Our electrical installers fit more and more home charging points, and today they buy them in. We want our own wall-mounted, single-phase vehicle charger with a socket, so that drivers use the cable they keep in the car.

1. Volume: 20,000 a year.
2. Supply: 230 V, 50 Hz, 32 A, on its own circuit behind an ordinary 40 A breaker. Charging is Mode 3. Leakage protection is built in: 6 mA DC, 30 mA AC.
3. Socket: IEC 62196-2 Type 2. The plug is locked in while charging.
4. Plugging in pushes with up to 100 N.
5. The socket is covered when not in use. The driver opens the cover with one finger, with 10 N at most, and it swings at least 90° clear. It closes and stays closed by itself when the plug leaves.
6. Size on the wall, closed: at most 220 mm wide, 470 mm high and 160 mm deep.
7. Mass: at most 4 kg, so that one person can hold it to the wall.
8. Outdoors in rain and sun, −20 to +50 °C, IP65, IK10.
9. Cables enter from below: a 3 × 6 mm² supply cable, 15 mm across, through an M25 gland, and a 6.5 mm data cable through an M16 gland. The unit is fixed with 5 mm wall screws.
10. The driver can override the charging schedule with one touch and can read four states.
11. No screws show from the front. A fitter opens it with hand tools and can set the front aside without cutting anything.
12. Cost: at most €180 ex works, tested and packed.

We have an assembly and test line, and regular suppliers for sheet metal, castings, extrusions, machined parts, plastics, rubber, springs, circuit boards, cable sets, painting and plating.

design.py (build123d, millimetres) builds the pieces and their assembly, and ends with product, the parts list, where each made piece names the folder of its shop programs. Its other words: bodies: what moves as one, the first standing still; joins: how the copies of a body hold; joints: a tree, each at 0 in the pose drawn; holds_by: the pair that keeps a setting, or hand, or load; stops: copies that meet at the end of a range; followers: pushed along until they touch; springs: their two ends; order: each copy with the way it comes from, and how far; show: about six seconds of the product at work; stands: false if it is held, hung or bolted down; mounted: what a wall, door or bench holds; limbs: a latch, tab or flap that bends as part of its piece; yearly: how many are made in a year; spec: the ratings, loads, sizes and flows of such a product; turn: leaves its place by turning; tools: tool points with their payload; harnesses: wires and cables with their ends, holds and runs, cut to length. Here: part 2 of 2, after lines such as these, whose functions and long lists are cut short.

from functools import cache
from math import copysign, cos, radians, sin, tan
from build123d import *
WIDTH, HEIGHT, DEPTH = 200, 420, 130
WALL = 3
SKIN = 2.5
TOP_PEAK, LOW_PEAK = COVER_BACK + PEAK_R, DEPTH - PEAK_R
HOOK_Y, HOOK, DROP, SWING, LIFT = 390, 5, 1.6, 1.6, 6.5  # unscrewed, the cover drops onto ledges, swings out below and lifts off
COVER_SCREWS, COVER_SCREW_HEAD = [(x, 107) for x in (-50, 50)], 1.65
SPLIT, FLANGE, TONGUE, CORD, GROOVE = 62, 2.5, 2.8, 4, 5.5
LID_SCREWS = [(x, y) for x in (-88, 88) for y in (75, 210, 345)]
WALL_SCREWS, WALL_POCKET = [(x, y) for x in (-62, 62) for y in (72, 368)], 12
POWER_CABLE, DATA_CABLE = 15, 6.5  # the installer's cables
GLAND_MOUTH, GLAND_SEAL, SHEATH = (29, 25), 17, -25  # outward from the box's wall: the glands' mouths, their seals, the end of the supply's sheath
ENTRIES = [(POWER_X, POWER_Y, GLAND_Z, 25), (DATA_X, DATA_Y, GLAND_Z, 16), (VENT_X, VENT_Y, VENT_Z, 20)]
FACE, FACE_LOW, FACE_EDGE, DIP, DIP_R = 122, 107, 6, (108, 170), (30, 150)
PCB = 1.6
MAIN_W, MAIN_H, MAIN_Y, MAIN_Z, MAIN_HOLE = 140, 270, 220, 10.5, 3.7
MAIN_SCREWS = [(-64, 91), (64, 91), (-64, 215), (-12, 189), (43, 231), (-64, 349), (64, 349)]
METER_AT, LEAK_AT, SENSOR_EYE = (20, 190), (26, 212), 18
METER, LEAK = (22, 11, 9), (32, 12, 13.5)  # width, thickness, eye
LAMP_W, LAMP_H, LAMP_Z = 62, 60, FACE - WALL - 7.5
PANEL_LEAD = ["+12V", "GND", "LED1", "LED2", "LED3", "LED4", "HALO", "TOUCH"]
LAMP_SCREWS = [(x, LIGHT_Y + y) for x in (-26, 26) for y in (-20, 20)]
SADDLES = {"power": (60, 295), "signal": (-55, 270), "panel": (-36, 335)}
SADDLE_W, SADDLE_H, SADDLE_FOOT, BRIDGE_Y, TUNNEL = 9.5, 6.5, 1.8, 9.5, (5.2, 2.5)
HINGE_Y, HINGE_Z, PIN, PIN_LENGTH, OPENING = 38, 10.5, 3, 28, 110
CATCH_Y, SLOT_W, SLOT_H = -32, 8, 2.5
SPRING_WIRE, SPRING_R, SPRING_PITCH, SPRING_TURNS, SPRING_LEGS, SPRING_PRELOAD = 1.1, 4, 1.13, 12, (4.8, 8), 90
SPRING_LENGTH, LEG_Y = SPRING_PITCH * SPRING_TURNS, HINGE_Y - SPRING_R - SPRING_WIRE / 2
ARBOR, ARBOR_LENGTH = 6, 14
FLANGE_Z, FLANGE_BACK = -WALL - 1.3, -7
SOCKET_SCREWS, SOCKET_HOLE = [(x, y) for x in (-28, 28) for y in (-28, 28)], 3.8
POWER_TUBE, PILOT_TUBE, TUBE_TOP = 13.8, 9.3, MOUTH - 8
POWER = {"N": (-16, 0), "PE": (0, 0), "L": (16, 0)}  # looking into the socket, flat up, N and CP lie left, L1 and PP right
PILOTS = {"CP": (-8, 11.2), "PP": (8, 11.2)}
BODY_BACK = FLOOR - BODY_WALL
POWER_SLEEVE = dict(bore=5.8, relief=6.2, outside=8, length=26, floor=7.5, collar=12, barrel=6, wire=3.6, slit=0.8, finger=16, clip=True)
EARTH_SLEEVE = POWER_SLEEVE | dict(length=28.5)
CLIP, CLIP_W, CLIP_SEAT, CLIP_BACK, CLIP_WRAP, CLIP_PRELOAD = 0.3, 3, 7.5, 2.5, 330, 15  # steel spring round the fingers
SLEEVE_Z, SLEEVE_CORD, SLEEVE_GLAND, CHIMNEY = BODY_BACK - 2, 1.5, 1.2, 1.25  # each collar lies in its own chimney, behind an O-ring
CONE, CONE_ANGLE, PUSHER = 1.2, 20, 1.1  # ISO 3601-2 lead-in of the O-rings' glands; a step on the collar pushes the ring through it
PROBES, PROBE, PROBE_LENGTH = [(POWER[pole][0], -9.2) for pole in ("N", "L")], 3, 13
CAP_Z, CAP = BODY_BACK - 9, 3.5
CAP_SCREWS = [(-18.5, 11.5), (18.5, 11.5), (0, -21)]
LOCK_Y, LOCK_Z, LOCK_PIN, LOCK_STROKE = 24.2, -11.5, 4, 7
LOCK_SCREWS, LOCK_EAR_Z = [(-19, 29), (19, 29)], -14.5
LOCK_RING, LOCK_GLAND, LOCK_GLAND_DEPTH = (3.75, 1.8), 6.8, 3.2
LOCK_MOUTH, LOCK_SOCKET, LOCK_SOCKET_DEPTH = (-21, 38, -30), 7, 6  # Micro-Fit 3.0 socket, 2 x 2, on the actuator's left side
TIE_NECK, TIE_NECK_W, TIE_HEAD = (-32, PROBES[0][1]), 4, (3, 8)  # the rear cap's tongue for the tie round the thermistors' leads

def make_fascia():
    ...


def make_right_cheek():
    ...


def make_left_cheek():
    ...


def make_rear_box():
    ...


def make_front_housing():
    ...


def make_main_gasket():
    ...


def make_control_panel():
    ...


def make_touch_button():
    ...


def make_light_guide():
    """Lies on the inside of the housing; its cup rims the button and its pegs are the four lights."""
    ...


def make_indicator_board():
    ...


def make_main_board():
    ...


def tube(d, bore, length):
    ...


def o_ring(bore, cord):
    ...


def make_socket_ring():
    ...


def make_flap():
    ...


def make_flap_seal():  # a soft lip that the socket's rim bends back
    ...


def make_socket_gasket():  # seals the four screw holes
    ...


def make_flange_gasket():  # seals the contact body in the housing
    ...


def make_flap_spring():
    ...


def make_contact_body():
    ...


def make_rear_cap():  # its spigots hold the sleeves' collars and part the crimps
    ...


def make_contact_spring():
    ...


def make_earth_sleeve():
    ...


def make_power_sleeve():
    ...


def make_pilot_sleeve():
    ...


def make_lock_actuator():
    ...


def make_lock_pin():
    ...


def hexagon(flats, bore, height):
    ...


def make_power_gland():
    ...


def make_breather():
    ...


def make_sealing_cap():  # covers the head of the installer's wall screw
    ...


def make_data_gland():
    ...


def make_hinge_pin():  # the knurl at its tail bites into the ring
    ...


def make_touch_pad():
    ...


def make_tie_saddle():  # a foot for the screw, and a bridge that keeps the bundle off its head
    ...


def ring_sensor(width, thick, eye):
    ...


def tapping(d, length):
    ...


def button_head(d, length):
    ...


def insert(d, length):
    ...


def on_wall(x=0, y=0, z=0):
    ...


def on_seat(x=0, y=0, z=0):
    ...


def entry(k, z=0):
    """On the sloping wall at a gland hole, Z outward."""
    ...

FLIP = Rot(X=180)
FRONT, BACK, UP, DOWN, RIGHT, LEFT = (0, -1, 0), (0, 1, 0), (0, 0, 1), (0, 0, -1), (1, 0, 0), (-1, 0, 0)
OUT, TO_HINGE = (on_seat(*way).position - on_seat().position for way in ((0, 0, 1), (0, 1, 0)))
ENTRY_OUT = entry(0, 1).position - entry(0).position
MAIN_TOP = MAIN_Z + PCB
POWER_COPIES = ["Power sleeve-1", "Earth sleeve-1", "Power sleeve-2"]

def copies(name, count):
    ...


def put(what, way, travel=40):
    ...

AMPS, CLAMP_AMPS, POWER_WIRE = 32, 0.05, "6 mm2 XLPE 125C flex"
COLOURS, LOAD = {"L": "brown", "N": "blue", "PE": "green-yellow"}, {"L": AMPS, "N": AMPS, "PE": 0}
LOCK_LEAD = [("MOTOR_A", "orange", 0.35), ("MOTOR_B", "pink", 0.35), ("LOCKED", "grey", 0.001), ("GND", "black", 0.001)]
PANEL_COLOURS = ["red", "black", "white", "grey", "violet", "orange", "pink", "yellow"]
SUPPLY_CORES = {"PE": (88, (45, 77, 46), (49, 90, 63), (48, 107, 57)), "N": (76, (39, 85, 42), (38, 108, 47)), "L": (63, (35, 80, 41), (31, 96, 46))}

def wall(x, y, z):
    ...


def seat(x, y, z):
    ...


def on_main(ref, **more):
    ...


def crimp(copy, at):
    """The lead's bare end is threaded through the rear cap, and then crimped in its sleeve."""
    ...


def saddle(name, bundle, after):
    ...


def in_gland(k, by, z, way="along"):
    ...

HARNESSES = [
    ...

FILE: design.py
    {"name": "Socket signals", "after": "Rear cap-1",
     "ends": {"pilot": on_main("J3"), "lock": on_main("J6"), **{name: crimp(f"Pilot sleeve-{k}", at) for k, (name, at) in enumerate(PILOTS.items(), 1)},
              "actuator": {"on": "Lock actuator-1", "by": "Micro-Fit 2x2", "at": seat(*LOCK_MOUTH), "out": LEFT, "row": TO_HINGE, "after": "Socket screw-1"},
              **{f"probe{k}": {"on": f"Thermistor-{k}", "by": "lead", "at": seat(*at, BODY_BACK - PROBE_LENGTH), "out": -OUT, "row": TO_HINGE, "pitch": 1.2} for k, at in enumerate(PROBES, 1)}},
     "holds": {"tongue": {"tie": "Rear cap-1", "at": seat(*TIE_NECK, CAP_Z - CAP - 1), "along": LEFT, "after": "Cap screw-1"}, "saddle": saddle("signal", 5.5, "Socket screw-1"),
               "fork": {"at": wall(-51, 255, 98), "along": (-0.3, -0.3, 0.9)}, "split": {"at": wall(-55, 280, 55), "along": (0, 0.7, -0.7)}},
     "runs": [["fork", 68, wall(-50, 222, 80), "tongue"], ["tongue", 23, seat(-21, -9, -43), "probe1"], ["tongue", 56, seat(-12, -15, -41), seat(8, -12, -45), "probe2"],
              ["CP", 68, seat(-28, 14, -50), "fork"], ["PP", 84, seat(-15, 12, -52), "fork"], ["actuator", 32, "fork"],
              {"via": ["fork", 25, "saddle", 190, wall(-54, 335, 103), wall(-53, 360, 81), wall(-54, 330, 60), "split"], "cover": "sleeve"}, ["split", 38, "pilot"], ["split", 35, "lock"]],
     "wires": [["CP_OUT", "pilot.1", "CP.1", "0.5 mm2 XLPE 125C white", 0.012], ["PP_OUT", "pilot.2", "PP.1", "0.5 mm2 XLPE 125C violet", 0.003],
               *[[net, f"lock.{pin}", f"actuator.{pin}", "AWG24 105C " + colour, amps] for pin, (net, colour, amps) in enumerate(LOCK_LEAD, 1)],
               ["PROBES", "lock.5", "probe1.1", "AWG24 PTFE red", 0.001], ["PROBE_LINK", "probe1.2", "probe2.1", "AWG24 PTFE black", 0.001], ["GND", "lock.6", "probe2.2", "AWG24 PTFE red", 0.001]]},
    {"name": "Panel", "after": "Touch foam-1",  # plugged into the indicator board before that is screwed in
     "ends": {"lamps": {"board": "Indicator board-1", "ref": "J1"}, "board": on_main("J7")},
     "holds": {"saddle": saddle("panel", 4, "Indicator screw-1")},
     "runs": [{"via": ["lamps", 84, wall(0, 342, 111), wall(-18, 361, 107), "saddle", 225, wall(-37, 293, 93), wall(-33, 261, 70), wall(-28, 285, 48), wall(-28, 322, 47), "board"], "cover": "grey sleeve"}],
     "wires": [[net, f"board.{pin}", f"lamps.{pin}", "AWG26 105C " + colour, 0.1 if net in ("+12V", "GND") else 0.001] for pin, (net, colour) in enumerate(zip(PANEL_LEAD, PANEL_COLOURS), 1)]},
    # The installer lays the last two, which go on outside the glands.
    {"name": "Supply", "after": "Sealing cap-1",
     "ends": {"house": in_gland(0, "open", GLAND_MOUTH[0], "out"), "sheath": in_gland(0, "strip", SHEATH), **{pole: on_main("J1", by="spring") for pole in SUPPLY_CORES}},
     "holds": {"gland": in_gland(0, "Power gland-1", GLAND_SEAL)},
     "runs": [["house", GLAND_MOUTH[0] - GLAND_SEAL, "gland", GLAND_SEAL - SHEATH, "sheath"],
              *[{"via": ["sheath", length, *[wall(*at) for at in arch], pole], "dressed": True} for pole, (length, *arch) in SUPPLY_CORES.items()]],
     "cables": [{"kind": "3x6 XLPE cable", "d": POWER_CABLE, "from": "house", "to": "sheath", "amps": AMPS}],
     "wires": [[pole + "_IN", "sheath." + pole, f"{pole}.{pin}", "6 mm2 XLPE " + COLOURS[pole], LOAD[pole]] for pin, pole in enumerate(SUPPLY_CORES, 1)]},
    {"name": "House clamp", "after": "Sealing cap-1",
     "ends": {"clamp": in_gland(1, "open", GLAND_MOUTH[1], "out"), "sheath": in_gland(1, "strip", SHEATH), "block": on_main("J5")},
     "holds": {"gland": in_gland(1, "Data gland-1", GLAND_SEAL)},
     "runs": [["clamp", GLAND_MOUTH[1] - GLAND_SEAL, "gland", GLAND_SEAL - SHEATH, "sheath"], {"via": ["sheath", 80, wall(-18, 78, 36), wall(-38, 100, 42), "block"], "cover": "twisted"}],
     "cables": [{"kind": "2x0.75 twisted pair cable", "d": DATA_CABLE, "from": "clamp", "to": "sheath", "amps": CLAMP_AMPS}],
     "wires": [[net, f"sheath.{pin}", f"block.{pin}", "0.75 mm2 " + colour, CLAMP_AMPS] for pin, net, colour in ((1, "CLAMP_A", "red"), (2, "CLAMP_B", "black"))]},
]

if __name__ == "__main__":
    small_screw = tapping(2.9, 9.5)
    assembly = Compound(children=[
        on_wall() * make_rear_box(),  # Rear box-1
        on_wall() * make_front_housing(),  # Front housing-1
        on_wall(z=SPLIT + GROOVE - CORD / 2) * make_main_gasket(),  # Main gasket-1
        on_wall() * make_fascia(),  # Fascia-1
        on_wall() * make_left_cheek(),  # Left cheek-1
        on_wall() * make_right_cheek(),  # Right cheek-1
        on_wall(z=FACE) * make_control_panel(),  # Control panel-1
        on_wall(z=FACE) * make_touch_button(),  # Touch button-1
        on_wall(z=FACE - WALL) * make_light_guide(),  # Light guide-1
        on_wall(z=LAMP_Z) * make_touch_pad(),  # Touch foam-1
        on_wall(z=LAMP_Z - PCB) * make_indicator_board(),  # Indicator board-1
        on_wall(z=MAIN_Z) * make_main_board(),  # Main board-1
        on_wall(*METER_AT, MAIN_TOP) * ring_sensor(*METER),  # Current transformer-1
        on_wall(*LEAK_AT, MAIN_TOP) * ring_sensor(*LEAK),  # Leakage sensor-1
        on_seat() * make_socket_ring(),  # Socket ring-1
        on_seat() * make_socket_gasket(),  # Socket gasket-1
        on_seat() * make_flap(),  # Flap-1
        on_seat() * make_flap_seal(),  # Flap seal-1
        on_seat(-PIN_LENGTH / 2, HINGE_Y, HINGE_Z) * Rot(Y=90) * make_hinge_pin(),  # Hinge pin-1
        on_seat(-SPRING_LENGTH / 2, HINGE_Y, HINGE_Z) * Location(Plane.YZ) * Rot(Z=180) * make_flap_spring(),  # Flap spring-1
        on_seat(0, HINGE_Y, HINGE_Z) * Rot(Y=90) * tube(ARBOR, PIN + 0.2, ARBOR_LENGTH),  # Spring arbor-1
        on_seat() * make_contact_body(),  # Contact body-1
        on_seat(z=FLANGE_Z) * make_flange_gasket(),  # Flange gasket-1
        on_seat() * make_rear_cap(),  # Rear cap-1
        *[on_seat(*POWER[pole], SLEEVE_Z) * make_power_sleeve() for pole in ("N", "L")],  # Power sleeve
        on_seat(*POWER["PE"], SLEEVE_Z) * make_earth_sleeve(),  # Earth sleeve-1
        *[on_seat(*at, SLEEVE_Z) * make_pilot_sleeve() for at in PILOTS.values()],  # Pilot sleeve
        *[on_seat(*at, SLEEVE_Z + (EARTH_SLEEVE if pole == "PE" else POWER_SLEEVE)["length"] - CLIP_BACK) * make_contact_spring() for pole, at in POWER.items()],  # Contact spring
        *[on_seat(*at, (BODY_BACK + SLEEVE_Z) / 2) * o_ring(7.8, SLEEVE_CORD) for at in POWER.values()],  # Power seal
        *[on_seat(*at, (BODY_BACK + SLEEVE_Z) / 2) * o_ring(4.3, SLEEVE_CORD) for at in PILOTS.values()],  # Pilot seal
        *[on_seat(*at, BODY_BACK - PROBE_LENGTH / 2) * Cylinder(PROBE / 2, PROBE_LENGTH) for at in PROBES],  # Thermistor
        on_seat() * make_lock_actuator(),  # Lock actuator-1
        on_seat() * make_lock_pin(),  # Lock pin-1
        on_seat(0, LOCK_Y - (CONE + LOCK_GLAND_DEPTH) / 2, LOCK_Z) * Rot(X=90) * o_ring(*LOCK_RING),  # Lock seal-1
        entry(0) * make_power_gland(),  # Power gland-1
        entry(0, -WALL - 6) * hexagon(32, 25, 6),  # Power gland nut-1
        entry(1) * make_data_gland(),  # Data gland-1
        entry(1, -WALL - 5) * hexagon(22, 16, 5),  # Data gland nut-1
        entry(2) * make_breather(),  # Breather-1
        entry(2, -WALL - 6) * hexagon(26, 20, 6),  # Breather nut-1
        *[on_wall(*at, SPLIT) * insert(4, 6) for at in LID_SCREWS],  # Housing insert
        *[on_wall(*at, SPLIT + FLANGE) * button_head(4, 8) for at in LID_SCREWS],  # Housing screw
        *[on_wall(x, SKIN, z) * Rot(X=90) * insert(3, 4) for x, z in COVER_SCREWS],  # Cover insert
        *[on_wall(x, 0, z) * Rot(X=90) * button_head(3, 6) for x, z in COVER_SCREWS],  # Cover screw
        *[on_wall(*at, MAIN_TOP) * small_screw for at in MAIN_SCREWS],  # Board screw
        *[on_wall(*at, LAMP_Z - PCB) * FLIP * small_screw for at in LAMP_SCREWS],  # Indicator screw
        *[on_wall(*at, LAMP_Z) * Rot(Y=180) * make_tie_saddle() for at in SADDLES.values()],  # Tie saddle
        *[on_wall(*at, LAMP_Z - SADDLE_FOOT) * FLIP * small_screw for at in SADDLES.values()],  # Saddle screw
        *[on_seat(*at, CAP_Z - CAP) * FLIP * tapping(2.9, 13) for at in CAP_SCREWS],  # Cap screw
        *[on_seat(*at, LOCK_EAR_Z - 2) * FLIP * small_screw for at in LOCK_SCREWS],  # Actuator screw
        *[on_seat(*at, FLANGE_BACK) * FLIP * tapping(3.5, 19) for at in SOCKET_SCREWS],  # Socket screw
        *[on_wall(*at, MAIN_Z) * make_sealing_cap() for at in WALL_SCREWS],  # Sealing cap
    ])

MADE = {
    "Rear box": ("PC V0", "#2a2833 plastic"),
    "Front housing": ("PC V0", "#4a484d plastic"),
    "Main gasket": ("foam", "grey rubber"),  # all foam seals are closed-cell EPDM sponge
    "Fascia": ("ASA", "#121016 plastic"),
    "Left cheek": ("ASA", "#424047 plastic"),
    "Right cheek": ("ASA", "#424047 plastic"),
    "Control panel": ("PC", "#0c0b12 plastic"),
    "Touch button": ("PC", "#0c0b12 plastic"),
    "Light guide": ("PC", "translucent white plastic"),
    "Indicator board": ("FR4", "green"),
    "Main board": ("FR4", "green"),
    "Socket ring": ("PA6-GF30", "#1a1a1a plastic"),
    "Socket gasket": ("rubber EPDM", "black rubber"),
    "Flap": ("PA6-GF30", "#1a1a1a plastic"),
    "Flap seal": ("rubber EPDM", "black rubber"),  # 40 Shore A
    "Flap spring": ("stainless spring steel 301", "stainless steel"),
    "Contact body": ("PA6-GF30 V0", "black plastic"),
    "Flange gasket": ("foam", "black rubber"),
    "Rear cap": ("PA6-GF30 V0", "black plastic"),
    "Power sleeve": ("brass C260", "silver"),
    "Earth sleeve": ("brass C260", "silver"),
    "Pilot sleeve": ("brass C260", "silver"),
    "Contact spring": ("stainless spring steel 301", "stainless steel"),
}
ACTUATOR = "plug lock actuator 12 V 4 W, sealed, self-locking geared motor with pin, position switch and Micro-Fit socket"
NYLON = {"material": "PA6", "finish": "black plastic"}


def thread(d, length, male):
    return [{"male": male, "d": d, "pitch": 1.5, "from": [0, 0, 0], "to": [0, 0, length]}]


product = {
    "name": "Wall-mounted 7.4 kW vehicle charger with Type 2 socket",
    "yearly": 20000,
    "pieces": {
        **{name: {"folder": name.lower().replace(" ", "_"), "material": material, "finish": finish} for name, (material, finish) in MADE.items()},
        "Touch foam": {"bought": "conductive foam pad 14 x 7 x 10", "material": "foam", "finish": "grey rubber", "grams": 0.2},
        "Current transformer": {"bought": "current transformer 50 A 1:2000 for boards", "material": "PBT-GF30 V0", "finish": "black plastic", "grams": 14},
        "Leakage sensor": {"bought": "fluxgate residual current sensor 6 mA DC 30 mA AC, 12 V", "material": "PBT-GF30 V0", "finish": "#b5482f plastic", "grams": 25},
        "Hinge pin": {"bought": "knurled hinge pin 3 x 28", "material": "stainless steel 304", "finish": "stainless steel", "grams": 1.6},
        "Lock actuator": {"bought": ACTUATOR, **NYLON, "grams": 40},
        "Lock pin": {"bought": ACTUATOR, "material": "stainless steel 304", "finish": "stainless steel", "grams": 2},
        "Lock seal": {"bought": "ORING 3.75x1.8"},
        "Power seal": {"bought": "ORING 7.8x1.5"},
        "Pilot seal": {"bought": "ORING 4.3x1.5"},
        "Thermistor": {"bought": "PTC thermistor probe 100 C, DIN 44081, epoxy-coated, 3 x 13, one of a twin in series, PTFE leads 500 long", "material": "cast epoxy", "finish": "black plastic", "grams": 0.3},
        "Spring arbor": {"bought": "nylon spacer 3.2 x 6 x 14", **NYLON, "grams": 0.3},
        "Power gland": {"bought": "cable gland M25 x 1.5 IP68 with seal", **NYLON, "grams": 20, "threads": thread(25, -10, True)},
        "Power gland nut": {"bought": "gland locknut M25 x 1.5", **NYLON, "grams": 3, "threads": thread(25, 6, False)},
        "Data gland": {"bought": "GLAND M16", "finish": "black plastic"},  # glands and breather come with a sealing washer, left undrawn
        "Data gland nut": {"bought": "gland locknut M16 x 1.5", **NYLON, "grams": 1.5, "threads": thread(16, 5, False)},
        "Breather": {"bought": "membrane vent M20 x 1.5 IP68 with seal", **NYLON, "grams": 4, "threads": thread(20, -9, True)},
        "Breather nut": {"bought": "gland locknut M20 x 1.5", **NYLON, "grams": 2, "threads": thread(20, 6, False)},
        "Housing insert": {"bought": "INSERT M4x6"},
        "Housing screw": {"bought": "ISO7380 M4x8", "finish": "stainless steel"},
        "Cover insert": {"bought": "INSERT M3x4"},
        "Cover screw": {"bought": "ISO7380 M3x6", "finish": "stainless steel"},
        **{name + " screw": {"bought": "TAPPING 2.9x9.5"} for name in ("Board", "Indicator", "Actuator", "Saddle")},
        "Tie saddle": {"bought": "screw-on cable tie mount 19 x 9.5 x 6.5 for ties to 4.8", **NYLON, "finish": "white plastic", "grams": 0.7},
        "Cap screw": {"bought": "TAPPING 2.9x13"},
        "Socket screw": {"bought": "TAPPING 3.5x19", "finish": "stainless steel"},
        "Sealing cap": {"bought": "push-in sealing cap for a 12 mm hole", "material": "TPE", "finish": "grey rubber", "grams": 0.4},
    },
    "bodies": {"frame": ["Rear box-1"], "flap": ["Flap-1", "Flap seal-1"], "lock": ["Lock pin-1"]},
    "joins": [
        *[[side + " cheek-1", "Fascia-1", "glue"] for side in ("Left", "Right")],  # acrylic adhesive in the rebate between cheek and rib
        *[[copy, "Rear box-1", "press"] for copy in copies("Housing insert", 6)],  # knurled and heat-set
        *[[copy, "Front housing-1", "press"] for copy in copies("Cover insert", 2)],  # knurled and heat-set
        *[[copy, "Rear box-1", "press"] for copy in copies("Sealing cap", 4)],
        *[[copy, "Contact body-1", "glue"] for copy in copies("Thermistor", 2)],
        *[[spring, copy, "snap"] for spring, copy in zip(copies("Contact spring", 3), POWER_COPIES)],
        ["Main gasket-1", "Front housing-1", "glue"],
        ["Control panel-1", "Front housing-1", "glue"], ["Light guide-1", "Front housing-1", "glue"], ["Touch button-1", "Light guide-1", "glue"],
        ["Touch foam-1", "Indicator board-1", "glue"], ["Flap seal-1", "Flap-1", "glue"], ["Hinge pin-1", "Socket ring-1", "press"],
        ["Current transformer-1", "Main board-1", "solder"], ["Leakage sensor-1", "Main board-1", "solder"],
    ],
    "joints": [
        {"name": "flap", "type": "hinge", "on": "frame", "moves": "flap", "at": on_seat(0, HINGE_Y, HINGE_Z).position, "axis": LEFT, "range": [0, OPENING]},
        {"name": "lock", "type": "slide", "on": "frame", "moves": "lock", "at": on_seat(0, LOCK_Y, LOCK_Z).position, "axis": -TO_HINGE, "range": [0, LOCK_STROKE],
         "holds_by": ["Lock actuator-1", "Lock pin-1"]},
    ],
    "limbs": [{"name": "catch", "of": "Flap-1", "box": [[-SLOT_W / 2, CATCH_Y - 2, 0], [SLOT_W / 2, CATCH_Y + 2, 15]], "at": on_seat(0, CATCH_Y + 0.4, 15).position, "axis": RIGHT, "range": [0, 4]}],
    "followers": [{"joint": "catch", "between": ["catch", "Socket ring-1"], "toward": -1}],
    "stops": [{"joint": "flap", "at": OPENING, "between": ["Flap-1", "Socket ring-1"]}, {"joint": "flap", "at": 0, "between": ["Flap-1", "Socket gasket-1"]}],
    "springs": [{"copy": "Flap spring-1", "from": ["frame", on_seat(SPRING_LENGTH / 2, HINGE_Y - SPRING_R, HINGE_Z - SPRING_LEGS[1]).position],
                 "to": ["flap", on_seat(-SPRING_LENGTH / 2, HINGE_Y - SPRING_R, HINGE_Z + SPRING_LEGS[0]).position]}],
    "harnesses": HARNESSES,
    "order": [
        {"put": ["Rear box-1"]},
        put(copies("Housing insert", 6), FRONT),
        put(["Power gland-1", "Data gland-1", "Breather-1"], ENTRY_OUT),
        put(["Power gland nut-1", "Data gland nut-1", "Breather nut-1"], -ENTRY_OUT, 15),
        {"group": "board", "steps": [{"put": ["Main board-1"]}, put(["Current transformer-1", "Leakage sensor-1"], FRONT)]},
        put("@board", FRONT, 80),
        put(copies("Board screw", len(MAIN_SCREWS)), FRONT),
        put(copies("Sealing cap", 4), FRONT),  # on site, after the installer's wall screws, which are left undrawn
        *[{"group": f"contact {k}", "steps": [{"put": [copy]}, put(f"Power seal-{k}", OUT), put(f"Contact spring-{k}", OUT)]} for k, copy in enumerate(POWER_COPIES, 1)],
        *[{"group": f"pilot {k}", "steps": [{"put": [f"Pilot sleeve-{k}"]}, put(f"Pilot seal-{k}", OUT)]} for k in (1, 2)],
        {"group": "contacts", "steps": [
            {"put": ["Contact body-1"]}, *[put("@" + name, -OUT) for name in ("contact 1", "contact 2", "contact 3", "pilot 1", "pilot 2")], put(copies("Thermistor", 2), -OUT), put("Rear cap-1", -OUT),
            put(copies("Cap screw", 3), -OUT), put("Lock seal-1", TO_HINGE), put(["Lock actuator-1", "Lock pin-1"], TO_HINGE), put(copies("Actuator screw", 2), -OUT),
            put("Flange gasket-1", OUT)]},
        {"group": "sealed flap", "steps": [{"put": ["Flap-1"]}, put("Flap seal-1", -OUT)]},
        {"group": "spring", "steps": [{"put": ["Flap spring-1"]}, put("Spring arbor-1", LEFT)]},
        {"group": "ring", "steps": [{"put": ["Socket ring-1"]}, put("@spring", OUT), put("@sealed flap", OUT), put("Hinge pin-1", LEFT, 60)]},
        {"group": "lamps", "steps": [{"put": ["Indicator board-1"]}, put("Touch foam-1", FRONT)]},
        {"group": "lid", "steps": [
            {"put": ["Front housing-1"]}, put(copies("Cover insert", 2), DOWN), put("Main gasket-1", BACK),
            *[step for k in range(1, len(SADDLES) + 1) for step in (put(f"Tie saddle-{k}", BACK, 70), put(f"Saddle screw-{k}", BACK))],
            put("Light guide-1", BACK, 70), put("@lamps", BACK, 70), put(copies("Indicator screw", 4), BACK), put(["Control panel-1", "Touch button-1"], FRONT),
            put("@contacts", -OUT, 90), put("Socket gasket-1", OUT, 60), put("@ring", OUT, 60), put(copies("Socket screw", 4), -OUT)]},
        put("@lid", FRONT, 60),
        put(copies("Housing screw", 6), FRONT, 70),
        {"group": "cover", "steps": [{"put": ["Fascia-1"]}, put("Left cheek-1", LEFT), put("Right cheek-1", RIGHT)]},
        {"put": ["@cover"], "turn": {"at": on_wall(0, HOOK_Y + LIFT, LOW_PEAK).position, "axis": LEFT, "angle": SWING}, "path": [[0, 0, LIFT], [0, -110, 0]]},
        put(copies("Cover screw", 2), DOWN),
    ],
    "show": [{"move": {"flap": OPENING}, "seconds": 1.5}, {"move": {"lock": LOCK_STROKE}, "seconds": 0.7}, {"light": True, "seconds": 2},
             {"move": {"lock": 0}, "seconds": 0.7}, {"move": {"flap": 0}, "seconds": 1.1}],
    "stands": False,
    "mounted": ["Rear box-1"],
    "spec": {
        # The 6 kA hold only behind the installation's 40 A breaker
        "volts": 230, "amps": AMPS, "hz": 50, "ka": 6, "watts_lost": 12, "ip": "IP65", "size": [WIDTH, None, HEIGHT],
        "mates": [["Contact body-1", "type 2 female", on_seat(z=TUBE_TOP).position, OUT],
                  *[["Rear box-1", f"gland hole M{ENTRIES[k][3]}", entry(k).position, ENTRY_OUT] for k in (0, 1)]],
        "swap": {"pull": FRONT, "grip": "Fascia-1", "live": False, "tools": True},  # the unscrewed cover is first lifted off its hooks
        "loads": [{"on": "Contact body-1", "newtons": 100, "way": -OUT}],
    },
}
